Kick-off memo: wearable extra arms for overhead work

Our research group studies how one person can do a two-person job. The test task is a ceiling panel: the wearer drives the screws with both hands while two extra robotic arms, worn on the body, hold the panel up. We build the rig for our own experiments, two a year.

What it must do
- Carry 0.5 kg on each arm, for a few seconds even at full reach. With the panel overhead, each arm takes 10 N downward for up to a minute.
- Reach at least 550 mm from each arm's shoulder joint.
- Go from rest behind the back to the ceiling within 4 s, at no more than 60°/s beside the head.
- Hold flat panels up to 12 mm thick. End pieces change with one hand key.
- Tell our bench computer, over USB, how the wearer's trunk and wrists move.

What it must fit
- Our nylon load-bearing vest, zipped in front, which may be pierced. Its neck opening is 146 mm wide and its shoulders slope 22° down to the rear.
- Our 12 V, 50 A bench supply, through a tether. The rig is rated at 500 W.
- No more than 5.5 kg, vest included.
- Nothing fixed to the back stands more than 90 mm off the vest, so that the wearer can sit between runs.

Safety
- The wearer and an observer at the bench can each stop both arms, with devices to IEC 60947-5-5.
- With the power cut, the arms may sink but must not drop freely.
- The rig comes off without tools and not over the head.

Conditions: dry, indoor laboratory, with an observer always present.

Cost: aim for 9,000 US dollars of parts and outside work for each rig, with no tooling charges.

---

**What the panel asks of an arm**

Two cases size the arms. At full reach, 0.5 kg at 0.634 m is 3.1 N m at the shoulder, and the arm's own weight adds about 2.7, so 5.8 N m for a few seconds. Under the ceiling the upper arm stands upright and the forearm lies level: 10 N at 0.299 m is 3.0 N m at the elbow, 3.5 with the forearm's weight, for a minute.

**Shoulders, not waist**

A waist mount puts the weight on the hips, but starts some 450 mm lower. To reach the brief's 550 mm from the shoulder, straight up, the arm grows to 1.0 m. The payload then asks 4.9 N m and the arm itself about 4.3, together more than the 8.4 N m stall torque of the servo I can afford. So the arms stand on the shoulders, 348 mm apart.

**Five axes, and where the drives sit**

Placing a pad takes three axes and laying it flat on a panel takes two more; turning about the panel's normal doesn't matter. The order is pitch, lift, upper-arm roll, elbow and forearm roll.

The upper-arm roll could sit at the shoulder, which keeps its 135 g close in. There its bearings would carry about 8 N m when an outstretched arm is pushed with 10 N. At the elbow end they carry 5 N m, so it goes there.

**Drives that are strong for a minute**

Strain wave joints with brakes would hold the panel without power, but at roughly half a kilogram each, six take 3 kg of the 5.5, and they break the cost aim. Self-locking worm gears lose over half the motor's power, and the wearer couldn't push such an arm aside.

I take one bought bus servo for pitch, lift and elbow: 153 g, 8.4 N m at stall, 270°/s. It gives a fifth of stall steadily, 1.68 N m, and about half, 4.2 N m, for a minute. The elbow's 3.5 N m fits that; the 5.8 N m pose lasts only seconds. Even empty, a level arm is over the steady rating, so the arms rest hanging, 50° below level. That still takes 2.7 × cos 50° = 1.74 N m, over the steady 1.68, so they have to rest lower: 60° below level takes 1.35, if they clear the wearer there. Heating at rest is to be tested.

The upper-arm roll has a 6 N m servo. The forearm roll is a 22 mm gearmotor inside the tube: 10 N acting 17 mm off the axis is 0.17 N m, against 0.5 steady.

With the forearm pointing backward under the ceiling, the pitch servo would take over 5 N m for that minute. So a bent 2 mm aluminium stop on the elbow servo's front ears lets the forearm go only 3° past straight, and the upper-arm roll, with 90° each way, can't turn it backward either. At stall the forearm leans on the stop with 8.4 / 0.041 = 205 N. That puts about 250 N of shear on each of the two nearer M2.5 screws, which bear over 1,000. All this holds with the lift servo behind the shoulder. Pitched fully forward and raised the other way, an arm can still point its forearm backward under a panel, so pitch needs a stop as well, which isn't in the model yet.

**Forks and friction**

Each large servo carries a bent fork on its horn and on an idler opposite. Three M2.5 screws pass the torque to the horn by friction. Class 10.9 screws at 0.9 N m clamp about 0.9 / (0.2 × 0.0025) = 1,800 N each; three of them at 11 mm radius, with friction of 0.14, grip 8.3 N m. That covers 5.8 N m and lies just under stall.

The forks are 2 mm aluminium. The pitch bracket is 3 mm because the whole arm twists it; an open section's torsional strength goes with thickness squared, so it carries 2.25 times as much.

With the arm stretched out level and the lift axis upright, 5.8 N m over supports 53 mm apart puts 110 N on each, against the servo's permitted 40 N. Separate shoulder bearings would cure this, at a cost in mass and width. A worn shaft could let the arm fall on the wearer, so pitch and lift must have them; their size has to be worked out within the 0.7 kg still free. With the elbow's axis upright, 0.5 kg at 0.317 m and the forearm's own 0.5 N m make 2.1 N m there, or 39 N on each support; that is so near the limit that the forearm must be weighed and the sum done again.

**Taking the forearm's bending off a small servo**

The roll servo's shaft can't take 5 N m of bending. Two thin 30 × 37 × 4 mm bearings run on a hub screwed to its horn, 9 mm apart: 5 / 0.009 = 560 N each, against a static 950 N. Their holder bridges the servo's cover and is no wider than the case. The outer rings are bonded where they come to lie, so nothing is strained.

At the wrist, two 12 × 21 × 5 mm bearings 10 mm apart see up to 141 N from the 10 N load.

**Tubes that carry the leads**

The upper tube is carbon fibre, 35 mm outside and 32 inside, 149 mm long. At 5.8 N m it sees about 5 MPa; room for the lead and the plugs sets its size. The forearm tube, 28 by 25 mm, takes the gearmotor and its housing. Printed plugs are bonded in, and cross-bolted in the upper tube.

The paddles slide over a 17.7 mm spigot and are held by one M4 cross screw. Its thread is blind, so they go on one way only. The left paddle has a tab that stands 14 mm above its rubber and stops the panel's edge.

**A frame that opens in front**

A closed ring would be lighter but has to go over the head. Instead, two arched pedestals are joined by a yoke behind and by two hinged collar halves in front. An over-centre latch makes the halves one beam. Opened, they leave 186 mm between the pedestals; the wearer unzips the vest and the rig comes off backward.

The pedestals lean back 22° with the shoulders, and their inner edges stand 93 mm from the middle, 20 mm clear of the neck opening. A 2 mm aluminium plate, 100 by 300 mm, clamps the vest to the yoke and spreads the load over the back. One screw through each front panel keeps the frame from lifting off the chest.

**Making two a year without tools**

The no-tooling rule excludes moulding. Frame, box, plugs and paddles are sintered from PA12, which makes arches, sockets and undercut hinges without support. Machine screws into nylon go into brass inserts. Brackets are laser-cut and bent 5052, with holes near bends drilled afterwards. Round fits are turned, and two kinds of holder milled, from 6061; the spindle is 7075.

**Power, stops and leads**

Six large servos at 5.2 A, two at 4.1 A and two gearmotors at 1.2 A would stall at 41.8 A, 2 W over the rig's rating. So the upper-arm roll servos are limited to 3.5 A each in their settings, which makes 40.6 A and 487 W and leaves them 5.1 N m. The power board lies flat in a box 58 mm deep. Two changeover relays switch the shoulders and the elbows, about 21 and 20 A, and each of the four joint clusters has a 10 A fuse.

The chest button and the observer's button are in series with both relay coils. Both are the same switch, to IEC 60947-5-5; the observer's sits in a box on the bench. A dropped relay moves its rail onto 0.24 ohm, so the motors brake as generators. I estimate that an arm then sinks at about 100°/s.

Inertial boards sit in the box and on both wrists. Each moving loop of lead is held at both ends, short of its plugs.

**Building and servicing**

Vest, plate, yoke and box are clamped first. The pedestals follow with their pitch servos and collar halves in place, then latch and board, then each arm from the shoulder out. Upper-tube leads are threaded before they get their plugs. The forearm's bearings, spindle and gearmotor form one cartridge, which comes out after three screws, once the four at the forearm's root are slackened to free its lead.

**Check against the brief**

The shoulder bearings, the pitch stops and the stops that guard the head aren't in the model that follows yet; all of them hold up its release.

- Payload of 0.5 kg at full reach: missed until the shoulders have their bearings. It is within stall torque, but over the permitted load on the shoulder servos' shafts; duration to be tested.
- 10 N for a minute: missed until the shoulders have their bearings. With the forearm pointing forward it is 3.5 N m against about 4.2, but it also puts about 66 N on the lift servo's shaft, over the permitted 40 N; heating and wear to be tested. The elbow's hard stop shuts out the pose with the forearm pointing backward while the lift servo is behind the shoulder; a pitch stop has to keep it there.
- Reach: met, 634 mm from the lift axis.
- Ceiling within 4 s: from a rest 60° below level, 148° of lift at 60°/s takes 2.5 s; to be tested under load.
- Speed beside the head: the controller's limit, to be tested. A guard against striking the head is missed: the joints' ranges reach it, and no hard stop prevents it. Lift and upper-arm roll need stops that do; their angles have to be worked out, and may cost working room overhead.
- Panel of 12 mm: met on the left, with the 14 mm tab. The right paddle has no tab and holds by its rubber alone; to be tested.
- End piece with one key: met, one M4 screw.
- Trunk and wrist motion over USB: provided; to be tested.
- Vest: met. The pedestals lean with its 22° slope and stand 93 − 73 = 20 mm clear of its neck opening on each side.
- 12 V, 50 A supply: met, 40.6 A. The 500 W rating: met, 487 W if all ten drives stall at once, with the upper-arm roll servos limited to 3.5 A each. The logic's 1.2 W and two relay coils of about 2 W each fit in the 13 W left.
- Mass: to be checked once the shoulder bearings and all the missing stops are sized. The design figure is 4.5 kg and a tally of parts gives about 4.8 without them.
- Depth behind the vest: met at the box, 74 mm. The arms hang farther back, beside it, about 95 mm off the vest at the lift joints. Whether the 90 mm binds them too is to be asked; if so, their rest has to be pitched farther forward. Sitting with them is to be tested.
- Two stops: both are in the loop, and both are to IEC 60947-5-5. Function to be tested.
- No free drop: to be tested. There is no mechanical brake, and a panel is not held when power goes. So the rig needs safety lines, which have yet to be added to its parts, and before each run the observer hangs the panel on them from the ceiling, too short to let it reach the wearer's head.
- Removal without tools, not over the head: met. The latch opens by hand, and the neck passes through the 186 mm gap.
- Dry indoor use: met; there are no seals beyond gear cases and bearing shields.
- Two a year without tooling: met.
- 9,000 dollars: not costed; parts and outside work have to be priced before release. One servo type for six joints, stock tubes and tool-free processes serve it.

design.py (build123d, millimetres) builds the pieces and their assembly, and ends with product, the parts list, where each made piece names the folder of its shop programs. Its other words: bodies: what moves as one, the first standing still; joins: how the copies of a body hold; joints: a tree, each at 0 in the pose drawn; flexible: thin and springy; stops: copies that meet at the end of a range; followers: pushed along until they touch; cables: drawn only; order: each copy with the way it comes from, and how far; show: about six seconds of the product at work; stands: false if it is held, hung or bolted down; mounted: what a wall, door or bench holds; pushed: stays until it is moved on; yearly: how many are made in a year; spec: the ratings, loads, sizes and flows of such a product; drives: what moves each axis; tools: tool points with their payload. Part 1 of 3:

FILE: design.py
"""Shoulder-worn supernumerary robotic arms: two five-axis arms on a printed collar frame, over a vest."""

from collections import defaultdict
from math import copysign, cos, hypot, pi, radians, sin

from build123d import *


def circle_of(d, count, start=0):
    return [(d / 2 * cos(radians(start + 360 * k / count)), d / 2 * sin(radians(start + 360 * k / count))) for k in range(count)]


# ---- Arms. The wearer faces +y; side +1 is his right, -1 his left.
BASE_X, BASE_Z = 174, 750  # middle of each pitch servo; the tether's plug hangs down to z = 0
LEAN = 22  # the pedestals lean back with the slope of the shoulders
LIFT_BACK, LIFT_OUT = 90, 32  # middle of the lift servo, from the middle of the pitch servo
ROLL_AT = 215  # lift axis to the face of the roll horn
WRIST_AT = 172  # elbow axis to the front of the wrist housing
TOOL_LENGTH = 144
POSE = {1: {"pitch": 49, "lift": 39, "roll": 17, "elbow": 25}, -1: {"pitch": 46, "lift": 50, "roll": 29, "elbow": 9}}
LIMIT = {"pitch": 90, "lift": 100, "roll": 90, "elbow": 110, "wrist": 90}  # each way from the servo's middle; a stop cuts the elbow's way back short

# ---- Bus servos, with the faces of Dynamixel MX-106 and MX-64. Output along z, tail toward -y.
SERVO_W, SERVO_HEAD = 40.2, 13
BIG_TAIL, BIG_T = 52, 46
SMALL_TAIL, SMALL_T = 48, 41
CORE_W, LEDGE, EAR_T = 28.6, 4, 4
EAR_X, EAR_ROWS, EAR_DEPTH = 17.3, (8, -14, -36), 6.5
TAIL_EAR_X, TAIL_EAR_IN, TAIL_LEDGE = 11, 3.5, 6.5
SOCKET_Y, PLUG_SIZE, PLUG_SUNK, PLUG_GRIP = -25, (6, 7, 12.4), 2, 0.03
HORN_D, HORN_T, HORN_GAP, HORN_CIRCLE, BOSS_D, BOSS_H = 28, 3, 0.5, 22, 10.6, 2
SHAFT_D, SHAFT_IN = 12, 6
BIG_LEDGE, SMALL_LEDGE = BIG_T / 2 - LEDGE, SMALL_T / 2 - LEDGE
BIG_FACE, SMALL_FACE = BIG_T / 2 + HORN_GAP + HORN_T, SMALL_T / 2 + HORN_GAP + HORN_T
IDLER_BEARING = (8, 16, 5, 10.6)  # 688: bore, outside, width, inner ring
IDLER_HUB_D, IDLER_H, IDLER_LIP_D = 19, 6, 14.4
STUB_D, STUB_END = IDLER_BEARING[0] - 0.04, BIG_FACE - 0.2  # the idler's bearing slides on this stub
CAP_D, CAP_T, CAP_NECK, CAP_HOLE = 9.8, 2.5, 1, 3.2
CLEAR = {2: 2.4, 2.5: 2.9, 3: 3.4, 4: 4.5}  # clearance holes
SUNK_HEAD, HEAD_SINK = {2: 4.48, 3: 6.72}, 0.1  # ISO 10642 heads, and how far they lie below the face
EAR_HOLE, EDGE, LEAD_IN, FLANGE_NUT_H, LOCK_NUT_H = 2.7, 0.3, 0.5, 4.5, 4.2
CLINCH_HOLE = 4.2  # self-clinching nuts M3
INSERT_M3, INSERT_M4 = (4, 5), (5, 8)  # heat-set inserts: hole and length

# ---- Bent brackets
SHEET, BEND_R = 2, 2
PITCH_SHEET, PITCH_BEND_R = 3, 4  # the whole arm twists the pitch bracket
FORK_PLAY, EAR_PLAY = 0.4, 0.2  # between a U's legs and the servo; the idler slides out to meet its fork
FORK_HALF, EAR_HALF = BIG_FACE + FORK_PLAY / 2, BIG_LEDGE + EAR_PLAY / 2
FORK_REACH, FORK_W, FORK_TIP, FORK_NOTCH = 38, 30, 4.5, 10.8
FORK_HOLE_X, FORK_HOLE_Z = 9, 18
PLUG_WAY, PLUG_WAY_R, BUSH_WALL, BUSH_PLAY = (7, 13.5), 1, 1.2, 0.25  # a bush centres the root plug on the bracket's base
FORK_SPARES = [(x, 24) for x in (-7, 7)]
FORK_SCREWS = [(-HORN_CIRCLE / 2, 0), (0, HORN_CIRCLE / 2), (HORN_CIRCLE / 2, 0)]
BASE_SCREWS = [(x, z) for x in (-FORK_HOLE_X, FORK_HOLE_X) for z in (-FORK_HOLE_Z, FORK_HOLE_Z)]
COVER_CLEAR = CORE_W / 2 + 0.3
FRAME_OUT = SERVO_W / 2 + BEND_R + SHEET
FRAME_TOP, FRAME_FOOT = -9, -45
WALL_SCREWS = [(y, z) for y in (-24, -40) for z in (-8, 8)]
SPACER_H, SPACER_D = 5, 5  # the screws clamp the elbow holder's web on four of these
HOLDER_W, HOLDER_TOP, HOLDER_WINDOW = 43, -31, 20
ELBOW_SHIFT = (EAR_ROWS[0] + EAR_ROWS[1]) / 2
HOLDER_WEB = -BIG_TAIL - 3 - SHEET
ELBOW_UP = SMALL_LEDGE + SPACER_H - HOLDER_WEB
HOLDER_EARS = [(k * x, y) for x, y in ((EAR_X, EAR_ROWS[2]), (TAIL_EAR_X, TAIL_EAR_IN - BIG_TAIL)) for k in (-1, 1)]
HOLDER_FEET = [(x, y - ELBOW_SHIFT) for x in (-EAR_X, EAR_X) for y in EAR_ROWS[:2]]

# ---- Lift holder
BLOCK_H = LIFT_BACK - FORK_REACH - BIG_LEDGE
BLOCK_W, BLOCK_L, BLOCK_FOOT, BLOCK_R = 43, 46, 8, 3.5
BLOCK_PRONG, THROAT_Y, THROAT_W = 4, -22, 12
PILLAR_W, PILLAR_Y, PILLAR_BORE, PILLAR_BORE_Y = 29, -LIFT_OUT, 20, -35
RELIEF_DEPTH, RELIEF_END, BLOCK_THREAD = LEDGE + 0.3, TAIL_LEDGE - BIG_TAIL - 2, 8
BLOCK_EARS = [(x, y) for x in (-EAR_X, EAR_X) for y in EAR_ROWS[1:]]
PILLAR_SCREWS = [(x, PILLAR_Y + y) for x, y in BASE_SCREWS]
P_CLIP_W, P_CLIP_T, P_CLIP_REACH, P_CLIP_Y = 6, 0.6, 7, -51.5  # two clips for the leads, on screws of their own behind the servo's ears
CLIP_SCREWS = [(x, P_CLIP_Y) for x in (-EAR_X, EAR_X)]

# ---- Upper arm roll: two spaced bearings on a hub take the forearm's bending off the servo's shaft
ROLL_BEARING, ROLL_SPACER_L = (30, 37, 4, 32.2), 5  # 6706: 5 N m puts 560 N on each, which bears 950 at rest
ROLL_ROWS = (-HORN_T, ROLL_BEARING[2] + ROLL_SPACER_L - HORN_T)  # heights on the hub run from the horn's face
HUB_SHOULDER, HUB_RIM_D, HUB_PILOT = ROLL_ROWS[1] + ROLL_BEARING[2], 32, HORN_D + 0.03
HUB_T, HUB_BORE, HUB_CIRCLE = HUB_SHOULDER + 1, BOSS_D + 0.2, 19
HUB_ON_HORN, HUB_ON_PLUG = circle_of(HORN_CIRCLE, 4, 45), circle_of(HUB_CIRCLE, 4)
RIM_D, RIM_H, SEAT_D = 39.6, SMALL_FACE - SMALL_LEDGE + HUB_SHOULDER, ROLL_BEARING[1] + 0.05  # heights in the holder run from the servo's ears
BRIDGE_H, BRIDGE_END, BRIDGE_WINDOW_D, BRIDGE_WINDOW_Y = 8, -41, 16, -29.5

# ---- Tubes and their plugs
UPPER_D, FORE_D, TUBE_WALL, BOND_PLAY = 35, 28, 1.5, 0.3
PLATE_T, COLLAR_D, COLLAR_T = 5, 36, 12
UPPER_LENGTH = ROLL_AT - HUB_T - COLLAR_T - FORK_REACH - PLATE_T
SPIGOT_D, SPIGOT_L, SPIGOT_BORE, COLUMN_D = UPPER_D - 2 * TUBE_WALL - BOND_PLAY, 53, 25, 8
CROSS_BOLTS, CROSS_D = (12, 26), 4.2
COLLAR_FLOOR, COLLAR_WELL = 8, 5.4
LEAD_WAY_D, LEAD_INSIDE, LEAD_EXIT = 4.6, 7.5, 8  # the lead runs beside the cross bolts' columns, and curves out above the inserts
CHANNEL_T, CHANNEL_W, CHANNEL_LIP = 7, 40, 9
ELBOW_OVER, ELBOW_STOP_Y, ELBOW_STOP_W = 3, (-19, 26), 32  # the elbow's stop meets the channel's side 3 degrees past straight
ELBOW_STOP_TIP = ((FRAME_OUT - SHEET) * cos(radians(ELBOW_OVER)) - CHANNEL_W / 2) / sin(radians(ELBOW_OVER))
FORE_BORE = FORE_D - 2 * TUBE_WALL
BOND_D, BOND_L, BOND_BORE = FORE_BORE - BOND_PLAY, 42, 22.6
GROOVE_PLAY, KEY_WAY_D = 0.5, 3.5
RIB_H, RIB_W, RIBS_AT = 0.5, 2, (14, 22)  # two ribs across a lead's groove bite into its jacket
NOSE_T = 2
FORE_LENGTH = WRIST_AT - NOSE_T - FORK_REACH - CHANNEL_T

# ---- Forearm roll, measured from the housing's front face
WRIST_BEARING = (12, 21, 5, 14.9)  # 6801
LIP_T, LIP_D, RING_L, WRIST_SEAT_D = 1.5, 18.6, 5, WRIST_BEARING[1] + 0.02
FLANGE_L, FLANGE_T, FLANGE_BORE = 16.5, 5, 19.2
CLIP_AT = -(LIP_T + 2 * WRIST_BEARING[2] + RING_L)
CLIP_GROOVE_D, CLIP_GROOVE_W, CLIP_T = 11.5, 1.1, 1  # DIN 471, for a 12 mm shaft
MOTOR_AT = CLIP_AT - FLANGE_L
MOTOR_D, MOTOR_L, MOTOR_PILOT, MOTOR_HOLE = 22, 68, 10, 2.2
MOTOR_SCREWS, MOTOR_SHAFT_D, MOTOR_SHAFT_L = circle_of(15, 3, 30), 6, 16
KEY_W, KEY_L, KEY_SEAT, KEYWAY_TOP, KEY_AT = 2, 8, 1.8, 4, 7.5  # DIN 6885, for a 6 mm shaft; seat and top are measured from the axis
KEY_GRIP = 0.02  # the shaft's keyseat is P9, narrower than the key
SPINDLE_END, SPINDLE_COLLAR_D, SPINDLE_BORE_L = MOTOR_AT + KEY_AT, 14.5, 12
HOUSING_D, CARTRIDGE_AT = FORE_BORE - 0.1, MOTOR_AT + FLANGE_T / 2
# one M3 and two sunk M2 hold the cartridge in the tube, and line up one way only; another sunk M2 holds the cartridge together
TOP_WAY, FLANGE_WAY, CARTRIDGE_WAYS = (0, 1, 0), (-1, 0, 0), [(x, y, 0) for x, y in circle_of(2, 4, 225)[:2]]
TOOL_AT, TOOL_D, TOOL_DEPTH, TOOL_SCREW_AT = 1, 18, 25, 13  # tool socket: 18 mm spigot, one M4 cross screw
TOOL_SPIGOT_D, TOOL_SEAT, TOOL_THREAD = TOOL_D - 0.3, 12.3, 10

# ---- Paddles
PLAIN_ROOT, PLAIN_W, PLAIN_BLEND, PADDLE_WALL = 29, 26, 60, 3.5
GRIP_T, GRIP_W, GRIP_FLAT, GRIP_WRAP = 2, 20, 24, 135
SCOOP_D, SCOOP_FROM, SCOOP_BACK, HOOK_R, HOOK_SWEEP = 31, 76, 5, 15, 103
TAB_AT, TAB_SIZE = 38, (14, 15, 11)
PATCH_T, PATCH_W, PATCH_FLAT, PATCH_WRAP, PATCH_SEAT = 3, 14, 20, 80, 13.5
PATCH_AT = TOOL_LENGTH - HOOK_R - PATCH_T

# ---- Collar frame, measured from the middle of the pitch axis
DECK_T, DECK_IN, DECK_OUT, DECK_REAR = 7, 93, 191, -42
ARCH_AT, ARCH_R, COLLAR_SLOPE = 45, 100, 55
WALL_T, WALL_TOP, WALL_SHOULDER, WALL_TOE = 7, -17, 136, 100
LEG_IN, LEG_T, LEG_FOOT, BAR_T, FRONT_LEG_L = 114, 18, -135, 16, 42
BACK_Y = DECK_REAR + BAR_T
YOKE_SCREWS = (-99, -111, -123)
TENON, TENON_H, TENON_TAPER, TENON_PLAY = (11, 35), 3, 15, 0.1  # round each row of three screws
LEG_HOLE, LEG_HOLE_AT = 3.4, (-20, -88)
YOKE_TOP, YOKE_DIP, YOKE_FOOT, YOKE_POST = -82, -116, -215, 8
BIB_W, BIB_TOP, BIB_FOOT, SEAM_SLANT = 48, 62, 118, 1  # the collar halves butt on a slant, so that the left one opens first
HINGE_R, HINGE_PLAY, HINGE_OPEN = BAR_T / 2, 0.3, 92  # each half swings out on an M4 screw, which a lock nut keeps
HINGE_NOTCH, HINGE_HOLE = HINGE_R + HINGE_PLAY, 4 + HINGE_PLAY
NUT_SLOT, NUT_SLOT_W = LOCK_NUT_H + 0.2, 7.4
LEG_KNUCKLES = ((0, 8), (17, 26), (35, FRONT_LEG_L))
COLLAR_KNUCKLES = [(above[1] + HINGE_PLAY, below[0] - HINGE_PLAY) for above, below in zip(LEG_KNUCKLES, LEG_KNUCKLES[1:])]
LATCH_AT, LATCH_SCREWS, KEEPER_X, KEEPER_SIZE = 82, ((-30, -8), (-30, 8)), 14, (12, 26)
KEEPER_SCREWS = [(KEEPER_X, y) for y in (-10, 10)]
LATCH_PLATE, LEVER_W, LATCH_WIRE, LATCH_DRAW, LATCH_OPEN = 1, 9, 1.6, 0.2, 90
LEVER_PIN, LOOP_PIN, LOOP_BAR = (-9, 4), (-19, 3.4), (17, LATCH_WIRE / 2)  # shut, the loop pulls 1.3 below the lever's pin
STOP_AT, STOP_D, STOP_HEAD_D, STOP_DEPTH, STOP_KEY = (-84, 38), 16, 30, 20, (1.5, 8.8, 3)
POD_D, POD_H, POD_BORE, STOP_PANEL, STOP_NUT = 34, 8, 28, 3.5, (19, 4)
ANCHOR_AT, ANCHOR_LEAN = (118, -10, -25.9), (0.19, -0.02, 1)  # each pedestal is screwed to the vest's front, which unzips between the two
ANCHOR_D, ANCHOR_L, ANCHOR_WASHER = 14, 22, (4.3, 20, 1.25)
PAD_T, PAD_X, PAD_W, PAD_REAR, PAD_SWEEP = 12, 96, 50, 0, 58
CHEST_PAD, CHEST_PAD_AT = (40, 48, 10), (25, 92)
CLOTH, SLEEVE_D = 3, 10
STIFFENER_SIZE, STIFFENER_TOP, BACK_PAD_T = (100, 300), -120, 6
SPINE_WINDOWS, SPINE_WINDOW_D = (-150, -205), 30
TIE_SLOT, DECK_TIE_AT, DECK_TIE_W = (1.6, 3.4), (148, 18.4), 8.2  # through the deck, round a lead and the cores that run round the pitch servo
YOKE_TIE_AT, YOKE_TIE_SLOPE, YOKE_TIE_W = (96, -93), 45, 9.2  # round the yoke's upper bar and an arm's two leads

# ---- Back box: x to the right, y up, z to the rear
BOX_Z, BOX_W, BOX_H, TRAY_D, COVER_D, BOX_WALL = -166, 120, 126, 46, 12, 2.5
SLOT_SIZE, SLOT_Y = (98, 14), -13
COVER_SCREW, COVER_BLOCK_X = (-27, 40), BOX_W / 2 - BOX_WALL - 0.25
BOX_BOLTS = [(x, y) for x in (-25, 25) for y in (-30, 30)]
BOARD_W, BOARD_T, BOARD_AT, BOARD_HOLE = 100, 1.6, 18, 45
BOARD_SCREWS = [(x * BOARD_HOLE, y * BOARD_HOLE) for x in (-1, 1) for y in (-1, 1)]
BUS_Y, FEED_Y, SENSOR_Y, SUPPLY_X, USB_X, BENCH_X, CHEST_X, BASE_SENSOR_X = 12, 27, -28, 6, -22, 28, -24, 28  # sockets
OPENING_H, TONGUE, TIE_SIZE, SUPPLY_SPREAD = 12, (4, 3, 4.5), (2.5, 1), 4.5  # plug openings and cable ties
SENSOR_SIZE, SENSOR_SCREWS, SENSOR_BOSS = (24, 22), ((-8.5, 7.5), (8.5, -7.5)), 4
BOARD_CORNER, BOARD_HOLE_D, SENSOR_HOLE_D = 2, 3.2, 2.4
TETHER_PLUG, USB_PLUG = (18, 10, 40), (12, 10, 36)

# ---- Leads
LEAD_D, FORE_LEAD_D, SENSOR_LEAD_D, WIRE_D, CORE_D, TETHER_D, USB_D = 4, 3.5, 2.5, 1.6, 0.9, 10, 3.5
TETHER_TIE_SIZE, TETHER_TIE_W, TETHER_TIE_ROOM = (4.8, 1.3), TETHER_D + USB_D + 0.5, 14  # a tie holds the tether to the stiffener, below the belt
EYELET_D, PAD_WINDOW_D = 5.5, 22
BEND_LEAD = 3 * LEAD_D
ROLL_TIE_AT = (SERVO_W / 2 + LEAD_D / 2, 2, SMALL_LEDGE - EAR_T / 2)  # where a tie holds the roll's loop on its servo
FUSE_D, FUSE_L, FUSE_Y, ELBOW_TIE_Y = 5, 24, -43, -40  # the forearm's fuse is tied to the elbow servo's cover
FUSE_Z = -(BIG_T + FUSE_D) / 2

# ---- Wrist units: x toward the hand, z up
WRIST_UNITS = {1: (690, 160, -246), -1: (-655, 230, -230)}
WRIST_DROOP = 8
BIGHT_X, BIGHT_Y, BIGHT_Z, BIGHT_R = 106, -40, -345, 20  # each lead's slack hangs on the vest's back, and pays out as the wearer reaches forward or up
CASE_L, CASE_W, CASE_H, CASE_WALL, CASE_BASE = 40, 38, 14, 1.8, 3.5
CASE_SCREWS, CASE_SINK = ((16, 15), (-16, -15)), 1.9
EAR_REACH, EAR_BAR, EAR_Z, STRAP_W, STRAP_T = 11, 4, (3.5, 8), 20, 1.5

# ---- Vest: height, half width, back, front
TORSO = [(-512, 170, -16, 218), (-475, 173, -22, 221), (-435, 175, -26, 224), (-395, 177, -26, 226), (-355, 178, -26, 229),
         (-315, 179, -26, 231), (-275, 180, -26, 232), (-235, 182, -26, 230), (-198, 184, -26, 225), (-163, 185, -26, 214),
         (-130, 186, -26, 197), (-100, 184, -17, 180), (-76, 178, 8, 164), (-58, 162, 42, 148), (-46, 134, 68, 130), (-41, 100, 86, 112)]
TORSO_FULLNESS = 3
BELTS, BACK_BAND, BACK_BAND_W = ((-390, -335), (-477, -417)), (-290, -255), 250
POUCHES = ((-500, 105, 34), (-385, 100, 34), (-275, 70, 22))  # foot, height, depth; on the front
POUCH_X, BUCKLE_X, BUCKLE_ROWS, LOOP_X, LOOSE_END_X = 76, 160, (-352, -402, -452), 80, 167
NECK_HALF, NECK_FOOT = 73, -112

UP = (Align.CENTER, Align.CENTER, Align.MIN)
LEANED = Plane((0, 0, 0), x_dir=(0, cos(radians(LEAN)), sin(radians(LEAN))), z_dir=(1, 0, 0))
SIDE_POUCH = Plane((180, 118, -345), x_dir=(0, 1, 0), z_dir=(1, 0, 0))
ARCH_CENTRE, ARCH_SWEEP = (ARCH_AT, -BIG_TAIL - ARCH_R), LEAN + COLLAR_SLOPE


def frame(origin, y, z):
    return Location(Plane(origin, x_dir=Vector(y).cross(Vector(z)), z_dir=z))


def facing(origin, z):
    return Location(Plane(origin, z_dir=z))


def on_arch(radius, angle):
    return ARCH_CENTRE[0] + radius * sin(radians(angle)), ARCH_CENTRE[1] + radius * cos(radians(angle))


CHEST = Rot(LEAN, 0, 0) * Pos(0, *on_arch(ARCH_R, ARCH_SWEEP)) * Rot(-ARCH_SWEEP, 0, 0)  # y runs down the chest, z out of it
YOKE_END = {k: Plane((k * LEG_IN, DECK_REAR + BAR_T / 2, YOKE_SCREWS[1]), x_dir=(0, 1, 0), z_dir=(k, 0, 0)) for k in (1, -1)}
HINGE = {k: frame((k * LEG_IN, 0, -HINGE_R), (k, 0, 0), (0, 1, 0)) for k in (1, -1)}  # from the chest; z runs down the pin
DECK_TIES = {k: [Rot(LEAN, 0, 0) * frame((k * DECK_TIE_AT[0], j * DECK_TIE_AT[1], -BIG_TAIL), (0, 0, 1), (1, 0, 0)) for j in (-1, 1)] for k in (1, -1)}
ANCHOR = {k: facing((k * ANCHOR_AT[0], *ANCHOR_AT[1:]), (k * ANCHOR_LEAN[0], *ANCHOR_LEAN[1:])) for k in (1, -1)}  # on the cloth, from the chest
BOX = frame((0, DECK_REAR, BOX_Z), (0, 0, 1), (0, -1, 0))
TETHER, COUPLER = Pos(-3, -35, -364), Pos(23, -35, -363) * Rot(0, 30, 0)
TETHER_TIE = Pos(-4, BACK_Y, -404) * Rot(0, 18, 0)  # z runs up the tether
EYELETS = [(TETHER_TIE * Pos(k * (TETHER_TIE_W + TETHER_TIE_SIZE[1]) / 2, 0)).position for k in (-1, 1)]
TETHER_END, USB_END = Pos(-163, -24, TETHER_PLUG[2] / 2 - BASE_Z), Pos(-144, -29, USB_PLUG[2] / 2 - BASE_Z)


# ---- Features that many pieces share
def bore(d, depth, at, along, mode=Mode.SUBTRACT):
    with Locations(Plane(at, z_dir=along)):
        Cylinder(d / 2, depth, align=UP, mode=mode)


def countersink(d, depth, at, along):
    head = SUNK_HEAD[d] / 2 + HEAD_SINK
    bore(CLEAR[d], depth, at, along)
    with Locations(Plane(at, z_dir=along)):
        Cone(head, d / 2, head - d / 2, align=UP, mode=Mode.SUBTRACT)


def block(xs, ys, zs, mode=Mode.ADD):
    with Locations((sum(xs) / 2, sum(ys) / 2, sum(zs) / 2)):
        Box(*(abs(b - a) for a, b in (xs, ys, zs)), mode=mode)


def outline(plane, points):
    """A polygon; a third number rounds that corner."""
    with BuildSketch(plane) as sketch:
        with BuildLine():
            Polyline(*[p[:2] for p in points], close=True)
        make_face()
        for p in points:
            if len(p) > 2:
                fillet(sketch.vertices().sort_by_distance((*p[:2], 0))[0], p[2])
    return sketch.sketch


def rounded(plane, size, radius, centre=(0, 0)):
    with BuildSketch(plane) as sketch:
        with Locations(centre):
            RectangleRounded(*size, radius)
    return sketch.sketch


def turned(points, mode=Mode.ADD):
    revolve(outline(Plane.XZ, points), Axis.Z, mode=mode)


def channel_section(plane, half, web, tip, sheet=SHEET, bend_r=BEND_R):
    """A U of sheet: the web's outer face at web, legs half apart from the middle and reaching to tip."""
    inner = web + copysign(sheet, tip - web)
    return outline(plane, [(-half - sheet, tip), (-half - sheet, web, bend_r + sheet), (half + sheet, web, bend_r + sheet), (half + sheet, tip),
                           (half, tip), (half, inner, bend_r), (-half, inner, bend_r), (-half, tip)])


def bevel_legs(plane, half, web, tip):
    """A lead-in inside the tips of a U's legs."""
    back = tip + copysign(2 * EDGE, web - tip)
    extrude(outline(plane, [(-half - EDGE, tip), (half + EDGE, tip), (half, back), (-half, back)]), 2 * SERVO_W, both=True, mode=Mode.SUBTRACT)


def tenon(plane, play=0, mode=Mode.ADD):
    """It tapers into its socket, so that the screws carry no shear."""
    extrude(rounded(plane, [size + 2 * play for size in TENON], 3), TENON_H + play, taper=TENON_TAPER, mode=mode)


def arch_band(plane, top, thickness, rear, sweep):
    """A strip that runs straight from rear and then follows the shoulder's arch."""
    outer, inner = ARCH_R - top, ARCH_R - top - thickness
    with BuildSketch(plane) as sketch:
        with BuildLine():
            Polyline(on_arch(outer, 0), (rear, ARCH_CENTRE[1] + outer), (rear, ARCH_CENTRE[1] + inner), on_arch(inner, 0))
            ThreePointArc(*(on_arch(inner, a) for a in (0, sweep / 2, sweep)))
            Line(on_arch(inner, sweep), on_arch(outer, sweep))
            ThreePointArc(*(on_arch(outer, a) for a in (sweep, sweep / 2, 0)))
        make_face()
    return sketch.sketch


def hexagon(z, across):
    with BuildSketch(Plane.XY.offset(z)) as sketch:
        RegularPolygon(across / 2, 6, major_radius=False)
    return sketch.sketch


# ---- Standard parts
def make_cap_screw(d, length):
    head, key = {2: (3.8, 1.5), 2.5: (4.5, 2), 3: (5.5, 2.5), 4: (7, 3)}[d]
    with BuildPart() as screw:
        turned([(0, -length), (0.38 * d, -length), (d / 2, 0.12 * d - length), (d / 2, 0), (head / 2, 0), (head / 2, 0.9 * d), (0.45 * head, d), (0, d)])
        extrude(hexagon(d, key), -0.55 * d, mode=Mode.SUBTRACT)
    return screw.part


def make_button_screw(d, length):
    head, high, key = {3: (5.7, 1.65, 2), 4: (7.6, 2.2, 2.5)}[d]
    with BuildPart() as screw:
        turned([(0, -length), (0.38 * d, -length), (d / 2, 0.12 * d - length), (d / 2, 0), (head / 2, 0), (head / 2, 0.15 * high),
                (0.455 * head, 0.4 * high), (0.22 * head, high), (0, high)])
        extrude(hexagon(high, key), -0.6 * high, mode=Mode.SUBTRACT)
    return screw.part


def make_sunk_screw(d, length):
    head, key = SUNK_HEAD[d], {2: 1.3, 3: 2}[d]
    with BuildPart() as screw:
        turned([(0, -length), (0.4 * d, -length), (d / 2, 0.1 * d - length), (d / 2, (d - head) / 2), (head / 2, 0), (0, 0)])
        extrude(hexagon(0, key), -0.38 * d, mode=Mode.SUBTRACT)
    return screw.part


def make_tapping_screw(d, length):
    head, high = {2.2: (4.2, 1.8), 2.9: (5.5, 2.4)}[d]
    with BuildPart() as screw:
        turned([(0, -length), (0.1 * d, -length), (d / 2, 0.8 * d - length), (d / 2, 0), (head / 2, 0), (head / 2, 0.58 * high), (0.33 * head, high), (0, high)])
        block((-0.25 * head, 0.25 * head), (-0.3, 0.3), (high / 2, high), Mode.SUBTRACT)
        block((-0.3, 0.3), (-0.25 * head, 0.25 * head), (high / 2, high), Mode.SUBTRACT)
    return screw.part


def key_outline(wide):
    with BuildSketch(Plane.YZ.offset(KEY_SEAT)) as sketch:
        with Locations((0, KEY_AT + KEY_L / 2)):
            SlotOverall(KEY_L, wide, rotation=90)
    return sketch.sketch


def make_key():
    with BuildPart() as key:
        extrude(key_outline(KEY_W), KEY_W)
    return key.part


def make_p_clip():
    """Its screw is the z axis, and the lead runs along y."""
    outer = LEAD_D / 2 + P_CLIP_T
    with BuildPart() as clip:
        block((-2.6, P_CLIP_REACH), (-P_CLIP_W / 2, P_CLIP_W / 2), (0, 2 * P_CLIP_T))
        with Locations(Plane((P_CLIP_REACH, 0, outer), z_dir=(0, 1, 0))):
            Cylinder(outer, P_CLIP_W)
            Cylinder(LEAD_D / 2, P_CLIP_W, mode=Mode.SUBTRACT)
        Hole(EAR_HOLE / 2)
    return clip.part


def make_clinch_nut():
    with BuildPart() as nut:
        turned([(1.5, -0.9), (CLINCH_HOLE / 2, -0.9), (CLINCH_HOLE / 2, 0), (3.15, 0), (3.15, 1.5), (1.5, 1.5)])
    return nut.part


def make_circlip():
    with BuildPart() as clip:
        with BuildSketch():
            with Locations((0, 0.4)):
                Circle(7.45)
            with Locations((-2.2, -7), (2.2, -7)):
                Circle(1.7)
                Circle(0.85, mode=Mode.SUBTRACT)
            Circle(CLIP_GROOVE_D / 2, mode=Mode.SUBTRACT)
            Rectangle(1.4, 10, align=(Align.CENTER, Align.MAX), mode=Mode.SUBTRACT)
        extrude(amount=-CLIP_T)
    return clip.part


def make_lock_nut():
    with BuildPart() as nut:
        extrude(hexagon(0, 7), 3.2)
        turned([(0, 0), (3.5, 0), (4.1, 0.45), (4.1, 2.75), (3.5, 3.2), (0, 3.2)], Mode.INTERSECT)
        turned([(0, 3.2), (3.3, 3.2), (2.7, LOCK_NUT_H), (0, LOCK_NUT_H)])
        Hole(2)
    return nut.part


def make_flange_nut():
    with BuildPart() as nut:
        extrude(hexagon(0, 7), FLANGE_NUT_H)
        turned([(0, 0), (5, 0), (5, 0.8), (3.4, 1.5), (0, 1.5)])
        Hole(2)
    return nut.part


def make_sleeve(inside, outside, low, high):
    with BuildPart() as sleeve:
        turned([(inside / 2, low), (outside / 2, low), (outside / 2, high), (inside / 2, high)])
    return sleeve.part


def make_insert(thread, outside, length):
    return make_sleeve(thread, outside, -length, 0)


def make_inner_ring(bearing):
    return make_sleeve(bearing[0], bearing[3], 0, bearing[2])


def make_outer_ring(bearing):
    inside, outside, wide = bearing[3] / 2 + 0.05, bearing[1] / 2, bearing[2]
    with BuildPart() as ring:
        turned([(inside, 0.3), (outside - 1.3, 0.3), (outside - 1.3, 0), (outside, 0), (outside, wide), (outside - 1.3, wide), (outside - 1.3, wide - 0.3), (inside, wide - 0.3)])
    return ring.part


# ---- Bought drives
def ear_holes(tail):
    return [(k * EAR_X, y) for y in EAR_ROWS for k in (-1, 1)] + [(k * TAIL_EAR_X, TAIL_EAR_IN - tail) for k in (-1, 1)]


def make_servo_case(tail, thick, idler):
    half, core, ledge = SERVO_W / 2, CORE_W / 2, thick / 2 - LEDGE
    ears_end, waist = EAR_ROWS[2] - 6, EAR_ROWS[1] + 6
    with BuildPart() as case:
        flank = [(core, -tail, 1), (core, ears_end - 2), (half, ears_end + 2, 2), (half, SERVO_HEAD, 4)]
        extrude(outline(Plane.XY, flank + [(-p[0], *p[1:]) for p in reversed(flank)]), ledge, both=True)
        extrude(rounded(Plane.XY, (CORE_W - 0.2, SERVO_HEAD + tail - TAIL_LEDGE - 0.2), 3, (0, (SERVO_HEAD - tail + TAIL_LEDGE) / 2)), thick / 2, both=True)
        chamfer(case.edges().group_by(Axis.Z)[0] + case.edges().group_by(Axis.Z)[-1], 0.8)
        for k in (-1, 1):
            # the recess between the ears holds a keyed bus socket
            block((k * core, k * SERVO_W), (-tail, waist), (EAR_T - ledge, ledge - EAR_T), Mode.SUBTRACT)
            extrude(plug_face(k * (core - PLUG_SUNK)), PLUG_SUNK, dir=(k, 0, 0), mode=Mode.SUBTRACT)
            for x, y in ear_holes(tail):
                bore(2.5, EAR_DEPTH, (x, y, k * ledge), (0, 0, -k))
        bore(SHAFT_D + 0.1, SHAFT_IN + 0.1, (0, 0, thick / 2), (0, 0, -1))
        extrude(rounded(Plane.XY.offset(thick / 2), (22, 9), 4.4, (0, SOCKET_Y)), -0.3, mode=Mode.SUBTRACT)
        if idler:
            floor = thick / 2 - 3.2
            bore(IDLER_HUB_D + 1, 3.2, (0, 0, -floor), (0, 0, -1))
            bore(IDLER_BEARING[3] - 0.4, BIG_FACE - IDLER_BEARING[2] - floor, (0, 0, -floor), (0, 0, -1), Mode.ADD)
            bore(STUB_D, STUB_END - floor, (0, 0, -floor), (0, 0, -1), Mode.ADD)
            bore(3, 7, (0, 0, -STUB_END), (0, 0, 1))
    return case.part


def plug_face(x, grip=0):
    y, z = PLUG_SIZE[1] / 2, PLUG_SIZE[2] / 2 + grip
    return outline(Plane.YZ.offset(x), [(SOCKET_Y - y, -z), (SOCKET_Y + y - 1.5, -z), (SOCKET_Y + y, 1.5 - z), (SOCKET_Y + y, z - 1.5), (SOCKET_Y + y - 1.5, z), (SOCKET_Y - y, z)])


def make_servo_plug():
    with BuildPart() as plug:
        extrude(plug_face(CORE_W / 2 - PLUG_SUNK, PLUG_GRIP), PLUG_SIZE[0], dir=(1, 0, 0))
    return plug.part


def make_servo_horn():
    """The output shaft with its horn and thrust washer; the horn's face is z = 0."""
    with BuildPart() as horn:
        root = -HORN_T - HORN_GAP
        turned([(0, root - SHAFT_IN), (SHAFT_D / 2, root - SHAFT_IN), (SHAFT_D / 2, root + 0.05), (8, root + 0.05), (8, -HORN_T), (HORN_D / 2, -HORN_T),
                (HORN_D / 2, -0.3), (HORN_D / 2 - 0.3, 0), (BOSS_D / 2, 0), (BOSS_D / 2, BOSS_H - 0.4), (BOSS_D / 2 - 0.4, BOSS_H), (0, BOSS_H)])
        extrude(hexagon(BOSS_H, 2.5), -1.5, mode=Mode.SUBTRACT)
        with PolarLocations(HORN_CIRCLE / 2, 8):
            Hole(2.5 / 2)
    return horn.part


MOTOR_PLUG = Pos(0, 0, -MOTOR_L) * Rot(0, 90, 0) * Pos(-CORE_W / 2, -SOCKET_Y, 0)


def make_gearmotor():
    with BuildPart() as motor:
        r = MOTOR_D / 2
        turned([(0, -MOTOR_L), (r - 1, -MOTOR_L), (r, 1 - MOTOR_L), (r, -30), (r - 0.4, -30), (r - 0.4, -29), (r, -29), (r, -0.4), (r - 0.4, 0),
                (MOTOR_PILOT / 2, 0), (MOTOR_PILOT / 2, 1.5), (0, 1.5)])
        bore(MOTOR_SHAFT_D + 0.1, 9.6, (0, 0, 1.5), (0, 0, -1))
        extrude(MOTOR_PLUG * plug_face(CORE_W / 2 - PLUG_SUNK), PLUG_SUNK, dir=(0, 0, -1), mode=Mode.SUBTRACT)
        for x, y in MOTOR_SCREWS:
            bore(2, 4.5, (x, y, 0), (0, 0, -1))
    return motor.part


def make_gearmotor_shaft():
    with BuildPart() as shaft:
        r = MOTOR_SHAFT_D / 2 - 0.01
        turned([(0, -8), (r, -8), (r, MOTOR_SHAFT_L - 0.4), (r - 0.4, MOTOR_SHAFT_L), (0, MOTOR_SHAFT_L)])
        extrude(key_outline(KEY_W - KEY_GRIP), KEY_W, mode=Mode.SUBTRACT)
    return shaft.part


# ---- Brackets
def plug_way(plane, grow):
    return rounded(plane, [size + 2 * grow for size in PLUG_WAY], PLUG_WAY_R + grow)


def make_pitch_bracket(sheet=PITCH_SHEET, bend_r=PITCH_BEND_R):
    """Its two forks slide over the horn's boss and the idler's cap."""
    half, notch = FORK_W / 2, FORK_NOTCH / 2
    with BuildPart() as bracket:
        extrude(channel_section(Plane.ZY, FORK_HALF, FORK_REACH, -FORK_TIP, sheet, bend_r), half, both=True)
        fillet(bracket.edges().filter_by(Axis.Z).group_by(Axis.Y)[0], 3)
        bevel_legs(Plane.ZY, FORK_HALF, FORK_REACH, -FORK_TIP)
        Hole(notch)
        extrude(outline(Plane.XY, [(-notch, 0), (notch, 0), (notch, 1 - FORK_TIP), (notch + 1, -FORK_TIP), (-notch - 1, -FORK_TIP), (-notch, 1 - FORK_TIP)]),
                2 * FORK_HALF, both=True, mode=Mode.SUBTRACT)
        with Locations(*FORK_SCREWS, *FORK_SPARES):
            Hole(EAR_HOLE / 2)
        for x, z in BASE_SCREWS:
            bore(CLEAR[3], sheet, (x, FORK_REACH, z), (0, -1, 0))
    return bracket.part


def make_hinge_bracket():
    """Lift and elbow take the same bracket in thinner sheet, with a window for the plug's bush."""
    with BuildPart() as bracket:
        add(make_pitch_bracket(SHEET, BEND_R))
        extrude(plug_way(Plane.XZ.offset(-FORK_REACH), BUSH_WALL + BUSH_PLAY), SHEET, mode=Mode.SUBTRACT)
    return bracket.part


def make_side_frame():
    """Its wide ear holes let a pair of them be set out to the pedestal's walls."""
    with BuildPart() as side:
        extrude(channel_section(Plane.ZX.offset(FRAME_FOOT), EAR_HALF, FRAME_OUT, COVER_CLEAR), FRAME_TOP - FRAME_FOOT, dir=(0, 1, 0))
        bevel_legs(Plane.ZX, EAR_HALF, FRAME_OUT, COVER_CLEAR)
        with Locations(*[(EAR_X, y) for y in EAR_ROWS[1:]]):
            Hole(CLEAR[2.5] / 2)
        for y, z in WALL_SCREWS:
            bore(CLINCH_HOLE, SHEET, (FRAME_OUT, y, z), (-1, 0, 0))
    return side.part


def make_elbow_holder():
    half, notch = HOLDER_W / 2, TAIL_LEDGE - BIG_TAIL - 0.3
    with BuildPart() as holder:
        extrude(channel_section(Plane.ZY, EAR_HALF, HOLDER_WEB, HOLDER_TOP), half, both=True)
        fillet(holder.edges().filter_by(Axis.Z).group_by(Axis.Y)[-1], 3)
        bevel_legs(Plane.ZY, EAR_HALF, HOLDER_WEB, HOLDER_TOP)
        extrude(outline(Plane.XY, [(-COVER_CLEAR, 0), (-COVER_CLEAR, notch, 3), (COVER_CLEAR, notch, 3), (COVER_CLEAR, 0)]), BIG_T, both=True, mode=Mode.SUBTRACT)
        with Locations(*HOLDER_EARS):
            Hole(EAR_HOLE / 2)
        for x, z in HOLDER_FEET:
            bore(EAR_HOLE, SHEET, (x, HOLDER_WEB, z), (0, 1, 0))
        bore(HOLDER_WINDOW, SHEET, (0, HOLDER_WEB, 0), (0, 1, 0))
    return holder.part


def make_elbow_stop():
    """It sits on the elbow servo's front ears, and its tongue keeps the forearm from folding backward."""
    with BuildPart() as stop:
        extrude(channel_section(Plane.ZX.offset(ELBOW_STOP_Y[0]), EAR_HALF, FRAME_OUT, COVER_CLEAR), ELBOW_STOP_Y[1] - ELBOW_STOP_Y[0], dir=(0, 1, 0))
        bevel_legs(Plane.ZX, EAR_HALF, FRAME_OUT, COVER_CLEAR)
        block((FRAME_OUT - SHEET, FRAME_OUT), (ELBOW_STOP_Y[1], ELBOW_STOP_TIP), (-ELBOW_STOP_W / 2, ELBOW_STOP_W / 2))
        fillet(stop.edges().filter_by(Axis.X).group_by(Axis.Y)[-1], 3)
        with Locations(*[(EAR_X, y) for y in EAR_ROWS[:2]]):
            Hole(EAR_HOLE / 2)
    return stop.part


def make_lift_holder():
    """Its foot stands on the lift servo's front ears, its pillar bears the whole base of the pitch bracket, and the lift bracket swings in its throat."""
    with BuildPart() as holder:
        extrude(rounded(Plane.XY, (BLOCK_W, BLOCK_L), BLOCK_R, (0, PILLAR_Y)), BLOCK_FOOT)
        extrude(rounded(Plane.XY, (PILLAR_W, BLOCK_L), BLOCK_R, (0, PILLAR_Y)), BLOCK_H)
        block((-BLOCK_W, BLOCK_W), (THROAT_Y, 0), (BLOCK_PRONG, BLOCK_PRONG + THROAT_W), Mode.SUBTRACT)
        extrude(outline(Plane.XY, [(-COVER_CLEAR, 0), (-COVER_CLEAR, RELIEF_END, BLOCK_R), (COVER_CLEAR, RELIEF_END, BLOCK_R), (COVER_CLEAR, 0)]),
                RELIEF_DEPTH, dir=(0, 0, 1), mode=Mode.SUBTRACT)
        with Locations(*BLOCK_EARS):
            Hole(EAR_HOLE / 2)
        with Locations(*CLIP_SCREWS):
            Hole(2.5 / 2)
        with Locations((0, PILLAR_BORE_Y)):
            Hole(PILLAR_BORE / 2)
        for x, y in PILLAR_SCREWS:
            bore(3, BLOCK_THREAD, (x, y, BLOCK_H), (0, 0, -1))
            bore(2.5, BLOCK_THREAD + 2, (x, y, BLOCK_H), (0, 0, -1))
    return holder.part


def make_bearing_holder():
    """It bridges the roll servo's cover. The bearings centre it and find their own height in its plain bore, where they are bonded once all screws are tight."""
    half = SERVO_W / 2
    with BuildPart() as holder:
        extrude(outline(Plane.XY, [(-half, 0), (-half, BRIDGE_END, BLOCK_R), (half, BRIDGE_END, BLOCK_R), (half, 0)]), BRIDGE_H, dir=(0, 0, 1))
        Cylinder(half, BRIDGE_H, align=UP)
        Cylinder(RIM_D / 2, RIM_H, align=UP)
        block((-COVER_CLEAR, COVER_CLEAR), (BRIDGE_END, half), (0, RELIEF_DEPTH), Mode.SUBTRACT)
        seat = SEAT_D / 2
        turned([(0, 0), (seat, 0), (seat, RIM_H - EDGE), (seat + EDGE, RIM_H), (0, RIM_H)], Mode.SUBTRACT)
        with Locations(*BLOCK_EARS):
            Hole(CLEAR[2.5] / 2)
        with Locations((0, BRIDGE_WINDOW_Y)):
            Hole(BRIDGE_WINDOW_D / 2)
    return holder.part


# ---- Turned pieces: outside and inside profiles as (radius, z)
IDLER_OUTSIDE = [(IDLER_HUB_D / 2, -IDLER_H), (IDLER_HUB_D / 2, -HORN_T), (HORN_D / 2, -HORN_T), (HORN_D / 2, -LEAD_IN), (HORN_D / 2 - LEAD_IN, 0)]
IDLER_INSIDE = [(IDLER_BEARING[1] / 2 + EDGE, 0), (IDLER_BEARING[1] / 2, -EDGE), (IDLER_BEARING[1] / 2, -IDLER_BEARING[2]), (IDLER_LIP_D / 2, -IDLER_BEARING[2]), (IDLER_LIP_D / 2, -IDLER_H)]
CAP_OUTSIDE = [(STUB_D / 2 - 0.1, 0), (STUB_D / 2 - 0.1, CAP_NECK), (CAP_D / 2, CAP_NECK), (CAP_D / 2, CAP_T - EDGE), (CAP_D / 2 - EDGE, CAP_T)]
HUB_OUTSIDE = [(ROLL_BEARING[0] / 2 - EDGE, -HORN_T), (ROLL_BEARING[0] / 2, EDGE - HORN_T), (ROLL_BEARING[0] / 2, HUB_SHOULDER), (HUB_RIM_D / 2, HUB_SHOULDER), (HUB_RIM_D / 2, HUB_T)]
HUB_INSIDE = [(HUB_PILOT / 2 + EDGE, -HORN_T), (HUB_PILOT / 2, EDGE - HORN_T), (HUB_PILOT / 2, 0), (HUB_BORE / 2, 0), (HUB_BORE / 2, HUB_T)]
ROLL_SPACER = (ROLL_BEARING[0] + 0.1, HUB_RIM_D, ROLL_SPACER_L)  # bore, outside, length
OUTER_SPACER, INNER_SPACER = (LIP_D, WRIST_BEARING[1] - 0.06, RING_L), (WRIST_BEARING[0] + 0.1, SPINDLE_COLLAR_D, RING_L)
HOUSING_L = NOSE_T + BOND_L
FORE_SCREWS_AT = FORE_LENGTH + NOSE_T + CARTRIDGE_AT
HOUSING_OUTSIDE = [(HOUSING_D / 2 - LEAD_IN, -HOUSING_L), (HOUSING_D / 2, LEAD_IN - HOUSING_L), (HOUSING_D / 2, -NOSE_T), (FORE_D / 2, -NOSE_T), (FORE_D / 2, 0)]
HOUSING_INSIDE = [(MOTOR_D / 2 + 0.1 + EDGE, -HOUSING_L), (MOTOR_D / 2 + 0.1, EDGE - HOUSING_L), (MOTOR_D / 2 + 0.1, MOTOR_AT), (WRIST_SEAT_D / 2, MOTOR_AT + 1),
                  (WRIST_SEAT_D / 2, -LIP_T), (LIP_D / 2, -LIP_T), (LIP_D / 2, 0)]
SLIP_D = OUTER_SPACER[1]
FLANGE_OUTSIDE = [(SLIP_D / 2 - 0.2, FLANGE_L), (SLIP_D / 2, FLANGE_L - 0.2), (SLIP_D / 2, 0)]
FLANGE_INSIDE = [(FLANGE_BORE / 2, FLANGE_L), (FLANGE_BORE / 2, FLANGE_T), (MOTOR_PILOT / 2 + 0.05, FLANGE_T), (MOTOR_PILOT / 2 + 0.05, 0)]
SPIGOT_END = TOOL_AT + TOOL_DEPTH
SPINDLE_OUTSIDE = [(WRIST_BEARING[0] / 2 - LEAD_IN, SPINDLE_END), (WRIST_BEARING[0] / 2, SPINDLE_END + LEAD_IN), (WRIST_BEARING[0] / 2, -LIP_T), (SPINDLE_COLLAR_D / 2, -LIP_T),
                   (SPINDLE_COLLAR_D / 2, TOOL_AT), (TOOL_SPIGOT_D / 2, TOOL_AT), (TOOL_SPIGOT_D / 2, SPIGOT_END - 1), (TOOL_SPIGOT_D / 2 - 1, SPIGOT_END)]


def make_idler():
    with BuildPart() as idler:
        turned(IDLER_OUTSIDE + IDLER_INSIDE)
        with PolarLocations(HORN_CIRCLE / 2, 4):
            Hole(2.5 / 2)
    return idler.part


def make_idler_cap():
    with BuildPart() as cap:
        turned([(0, 0), *CAP_OUTSIDE, (0, CAP_T)])
        Hole(CAP_HOLE / 2)
    return cap.part


def make_roll_hub():
    """Its skirt centres it on the horn's rim."""
    with BuildPart() as hub:
        turned(HUB_OUTSIDE + HUB_INSIDE[::-1])
        with Locations(*HUB_ON_HORN):
            Hole(EAR_HOLE / 2)
        for x, y in HUB_ON_PLUG:
            countersink(3, HUB_T, (x, y, 0), (0, 0, 1))
    return hub.part

def make_wrist_housing():
    with BuildPart() as housing:
        turned(HOUSING_OUTSIDE + HOUSING_INSIDE[::-1])
        bore(CLEAR[3], FORE_D, (0, 0, CARTRIDGE_AT), TOP_WAY)
        for out in CARTRIDGE_WAYS:
            bore(MOTOR_HOLE, FORE_D, (0, 0, CARTRIDGE_AT), out)
        countersink(2, 2 * TUBE_WALL, Vector(FLANGE_WAY) * HOUSING_D / 2 + (0, 0, CARTRIDGE_AT), -Vector(FLANGE_WAY))
    return housing.part


def make_bearing_spacer():
    return make_sleeve(*OUTER_SPACER[:2], 0, RING_L)


def make_spindle_spacer():
    return make_sleeve(*INNER_SPACER[:2], 0, RING_L)


def make_roll_spacer():
    return make_sleeve(*ROLL_SPACER[:2], 0, ROLL_SPACER_L)


def make_motor_flange():
    with BuildPart() as flange:
        turned(FLANGE_OUTSIDE + FLANGE_INSIDE[::-1])
        for x, y in MOTOR_SCREWS:
            bore(MOTOR_HOLE, FLANGE_T, (x, y, 0), (0, 0, 1))
        bore(3, FORE_D, (0, 0, CARTRIDGE_AT - MOTOR_AT), TOP_WAY)
        for out in (FLANGE_WAY, *CARTRIDGE_WAYS):
            bore(2, FORE_D, (0, 0, CARTRIDGE_AT - MOTOR_AT), out)
    return flange.part


def make_spindle():
    """The tool's thread is blind, so a paddle goes on one way only."""
    with BuildPart() as spindle:
        turned([(0, SPINDLE_END), *SPINDLE_OUTSIDE, (0, SPIGOT_END)])
        turned([(r, z) for r, zs in ((CLIP_GROOVE_D / 2, (CLIP_AT, CLIP_AT - CLIP_GROOVE_W)), (TOOL_D, (CLIP_AT - CLIP_GROOVE_W, CLIP_AT))) for z in zs], Mode.SUBTRACT)
        bore(MOTOR_SHAFT_D, SPINDLE_BORE_L, (0, 0, SPINDLE_END), (0, 0, 1))
        block((0, KEYWAY_TOP), (-KEY_W / 2, KEY_W / 2), (SPINDLE_END, SPINDLE_END + KEY_L + 1), Mode.SUBTRACT)
        for d, depth in ((4, TOOL_THREAD), (3.3, TOOL_THREAD + 2.5)):
            bore(d, depth, (0, -TOOL_SPIGOT_D / 2, TOOL_AT + TOOL_SCREW_AT), (0, 1, 0))
    return spindle.part


# ---- Tubes and plugs, along z. The tubes are stock sizes of roll-wrapped carbon fibre, which their seller cuts and drills
UPPER_BOLTS = [*CROSS_BOLTS, *(UPPER_LENGTH - z for z in CROSS_BOLTS)]


def make_upper_tube():
    with BuildPart() as tube:
        Cylinder(UPPER_D / 2, UPPER_LENGTH, align=UP)
        Hole(UPPER_D / 2 - TUBE_WALL)
        for z in UPPER_BOLTS:
            bore(CROSS_D, 2 * UPPER_D, (-UPPER_D, 0, z), (1, 0, 0))
    return tube.part


def make_forearm_tube():
    with BuildPart() as tube:
        Cylinder(FORE_D / 2, FORE_LENGTH, align=UP)
        Hole(FORE_BORE / 2)
        bore(CLEAR[3], FORE_D, (0, 0, FORE_SCREWS_AT), TOP_WAY)
        for out in map(Vector, CARTRIDGE_WAYS):
            countersink(2, 2 * TUBE_WALL, out * FORE_D / 2 + (0, 0, FORE_SCREWS_AT), -out)
    return tube.part


def bolted_spigot(foot):
    """Epoxy fills the play in the tube. The cross bolts go through solid columns, and the lead passes beside them."""
    turned([(0, foot), (SPIGOT_D / 2, foot), (SPIGOT_D / 2, foot + SPIGOT_L - 1), (SPIGOT_D / 2 - 1, foot + SPIGOT_L), (0, foot + SPIGOT_L)])
    bore(SPIGOT_BORE, SPIGOT_L, (0, 0, foot), (0, 0, 1))
    for z in CROSS_BOLTS:
        bore(COLUMN_D, SPIGOT_BORE + 2, (-SPIGOT_BORE / 2 - 1, 0, foot + z), (1, 0, 0), Mode.ADD)
        bore(CLEAR[4], 2 * UPPER_D, (-UPPER_D, 0, foot + z), (1, 0, 0))


def lead_clamp(d):
    """The lead comes in from the idler's side by this groove, whose ribs squeeze it against the bracket."""
    half = (d + GROOVE_PLAY) / 2
    block((-half, half), (0, 2 * FORK_HALF), (-PLATE_T, d), Mode.SUBTRACT)
    for y in RIBS_AT:
        extrude(outline(Plane.YZ, [(y - RIB_W / 2, d), (y - RIB_W / 4, d - RIB_H), (y + RIB_W / 4, d - RIB_H), (y + RIB_W / 2, d)]), half, both=True)


def make_root_plug():
    with BuildPart() as plug:
        extrude(rounded(Plane.XY, (UPPER_D, 2 * (FORK_HALF + SHEET)), 1.5), PLATE_T)
        bolted_spigot(PLATE_T)
        # this bush centres the plug on the bracket
        extrude(plug_way(Plane.XY, BUSH_WALL), -SHEET - 0.5)
        chamfer(plug.edges().group_by(Axis.Z)[0], EDGE)
        extrude(plug_way(Plane.XY, 0), PLATE_T, both=True, mode=Mode.SUBTRACT)
        lead_clamp(LEAD_D)
        # a long key reaches the roll horn's screws through these
        for x, y in HUB_ON_HORN:
            bore(KEY_WAY_D, PLATE_T + SPIGOT_L, (x, y, 0), (0, 0, 1))
        for x, y in BASE_SCREWS:
            bore(*INSERT_M3, (x, y, 0), (0, 0, 1))
    return plug.part


def make_collar_plug():
    with BuildPart() as plug:
        pilot = HUB_BORE / 2 - 0.2
        turned([(0, -2.5), (pilot - LEAD_IN, -2.5), (pilot, -2), (pilot, 0), (COLLAR_D / 2 - 1, 0), (COLLAR_D / 2, 1), (COLLAR_D / 2, COLLAR_T), (0, COLLAR_T)])
        bolted_spigot(COLLAR_T)
        bore(SPIGOT_BORE, COLLAR_T - COLLAR_FLOOR, (0, 0, COLLAR_FLOOR), (0, 0, 1))
        for x, y in HUB_ON_HORN:
            bore(COLLAR_WELL, COLLAR_T + SPIGOT_L, (x, y, 0), (0, 0, 1))
        for x, y in HUB_ON_PLUG:
            bore(*INSERT_M3, (x, y, 0), (0, 0, 1))
            bore(3, INSERT_M3[1] + 1, (x, y, 0), (0, 0, 1))
        # the lead is pushed through this curved way before it gets its plug
        with BuildSketch(Plane.XZ.offset(-LEAD_INSIDE - BEND_LEAD)):
            with Locations((0, LEAD_EXIT)):
                Circle(LEAD_WAY_D / 2)
        revolve(axis=Axis((0, LEAD_INSIDE + BEND_LEAD, LEAD_EXIT + BEND_LEAD), (-1, 0, 0)), revolution_arc=90, mode=Mode.SUBTRACT)
        with Locations(Plane((0, COLLAR_D / 2, LEAD_EXIT), z_dir=(0, -1, 0))):
            Cone(LEAD_WAY_D / 2 + LEAD_IN, LEAD_WAY_D / 2 - LEAD_IN, 2 * LEAD_IN, align=UP, mode=Mode.SUBTRACT)
    return plug.part


def make_forearm_channel():
    out, inside = CHANNEL_W / 2, FORK_W / 2 + 0.2
    half = [(inside, 0), (inside, LEAD_IN - CHANNEL_LIP), (inside + LEAD_IN, -CHANNEL_LIP), (out - 2, -CHANNEL_LIP), (out, 2 - CHANNEL_LIP), (out, CHANNEL_T, 1.5)]
    top = CHANNEL_T + BOND_L
    with BuildPart() as channel:
        extrude(outline(Plane.XZ, half + [(-p[0], *p[1:]) for p in reversed(half)]), FORK_HALF + SHEET, both=True)
        turned([(0, CHANNEL_T), (BOND_D / 2, CHANNEL_T), (BOND_D / 2, top - 0.2), (BOND_D / 2 - 0.2, top), (0, top)])
        # hollow for the lead and the gearmotor's tail
        turned([(0, 0), (9, 0), (9, top - 22), (BOND_BORE / 2, top - 19), (BOND_BORE / 2, top), (0, top)], Mode.SUBTRACT)
        lead_clamp(FORE_LEAD_D)
        for x, y in BASE_SCREWS:
            bore(*INSERT_M3, (x, y, 0), (0, 0, 1))
            bore(3, CHANNEL_T, (x, y, 0), (0, 0, 1))
    return channel.part


# ---- Tools: along z from the socket's mouth, working face toward +y
def tool_socket(wide, hollow):
    """The spigot stops on a rib; beyond it the paddle is hollow."""
    r, rib = wide / 2 - PADDLE_WALL, TOOL_D / 2 - 3
    turned([(0, 0), (TOOL_D / 2 + 0.8, 0), (TOOL_D / 2, 0.8), (TOOL_D / 2, TOOL_DEPTH), (rib, TOOL_DEPTH), (rib, TOOL_DEPTH + 2), (r, TOOL_DEPTH + 2 + r - rib),
            (r, hollow - r + 2), (2, hollow), (0, hollow)], Mode.SUBTRACT)
    bore(CLEAR[4], TOOL_D, (0, 0, TOOL_SCREW_AT), (0, -1, 0))
    bore(8.2, TOOL_D, (0, -TOOL_SEAT, TOOL_SCREW_AT), (0, -1, 0))


NOSE_R = PLAIN_W / 2 - 1
NOSE_AT = TOOL_LENGTH - NOSE_R - GRIP_T
HOOK_CENTRE = (PATCH_SEAT - HOOK_R, PATCH_AT)


def on_nose(centre, radius, angle):
    return centre[0] + radius * cos(radians(angle)), centre[1] + radius * sin(radians(angle))


def grip_band(centre, inner, thickness, flat, wrap):
    """A strip that runs straight along z and then round a nose."""
    outer, (y, z) = inner + thickness, centre
    with BuildSketch(Plane.YZ) as sketch:
        with BuildLine():
            Polyline((y + outer, z), (y + outer, z - flat), (y + inner, z - flat), (y + inner, z))
            ThreePointArc(*(on_nose(centre, inner, a) for a in (0, wrap / 2, wrap)))
            Line(on_nose(centre, inner, wrap), on_nose(centre, outer, wrap))
            ThreePointArc(*(on_nose(centre, outer, a) for a in (wrap, wrap / 2, 0)))
        make_face()
    return sketch.sketch


def make_plain_paddle():
    root, bar = ((PLAIN_ROOT, PLAIN_ROOT), 13), ((PLAIN_W, PLAIN_W), 3)
    with BuildPart() as paddle:
        extrude(rounded(Plane.XY, *root), TOOL_DEPTH)
        loft([rounded(Plane.XY.offset(TOOL_DEPTH), *root), rounded(Plane.XY.offset(PLAIN_BLEND), *bar)])
        extrude(rounded(Plane.XY.offset(PLAIN_BLEND), *bar), NOSE_AT - GRIP_FLAT - PLAIN_BLEND)
        extrude(rounded(Plane.XY.offset(NOSE_AT - GRIP_FLAT), (PLAIN_W, 2 * NOSE_R), 0.5), GRIP_FLAT)
        with Locations(Plane((0, 0, NOSE_AT), z_dir=(1, 0, 0))):
            Cylinder(NOSE_R, PLAIN_W - 1)
        tool_socket(PLAIN_W, NOSE_AT - 10)
    return paddle.part


def make_nose_grip():
    with BuildPart() as grip:
        extrude(grip_band((0, NOSE_AT), NOSE_R, GRIP_T, GRIP_FLAT, GRIP_WRAP), GRIP_W / 2, both=True)
    return grip.part


def make_scoop_paddle():
    r, tip, hook = SCOOP_D / 2, TOOL_LENGTH, [on_nose(HOOK_CENTRE, HOOK_R, a) for a in (HOOK_SWEEP, HOOK_SWEEP / 2, 0)]
    with BuildPart() as paddle:
        turned([(0, 0), (r + 1, 0), (r + 1, 2.5), (r, 3.5), (r, tip), (0, tip)])
        # the underside is scooped out, and the back rounds over into a hook
        with BuildSketch(Plane.YZ) as scoop:
            with BuildLine():
                ThreePointArc((-r - 1, SCOOP_FROM), (SCOOP_BACK, tip - 30), hook[0])
                ThreePointArc(*hook)
                Polyline(hook[-1], (PATCH_SEAT, tip - 48), (r + 1, tip - 48), (r + 1, tip + 1), (-r - 1, tip + 1), (-r - 1, SCOOP_FROM))
            make_face()
            fillet(scoop.vertices().sort_by_distance((*hook[0], 0))[0], 1)
        extrude(amount=SCOOP_D, both=True, mode=Mode.SUBTRACT)
        # the tab stops the panel's edge
        extrude(rounded(Plane.ZX.offset(r - 3), (TAB_SIZE[2], TAB_SIZE[0]), 1.5, (TAB_AT, 0)), TAB_SIZE[1] + 3)
        tool_socket(SCOOP_D, SCOOP_FROM - 2)
    return paddle.part
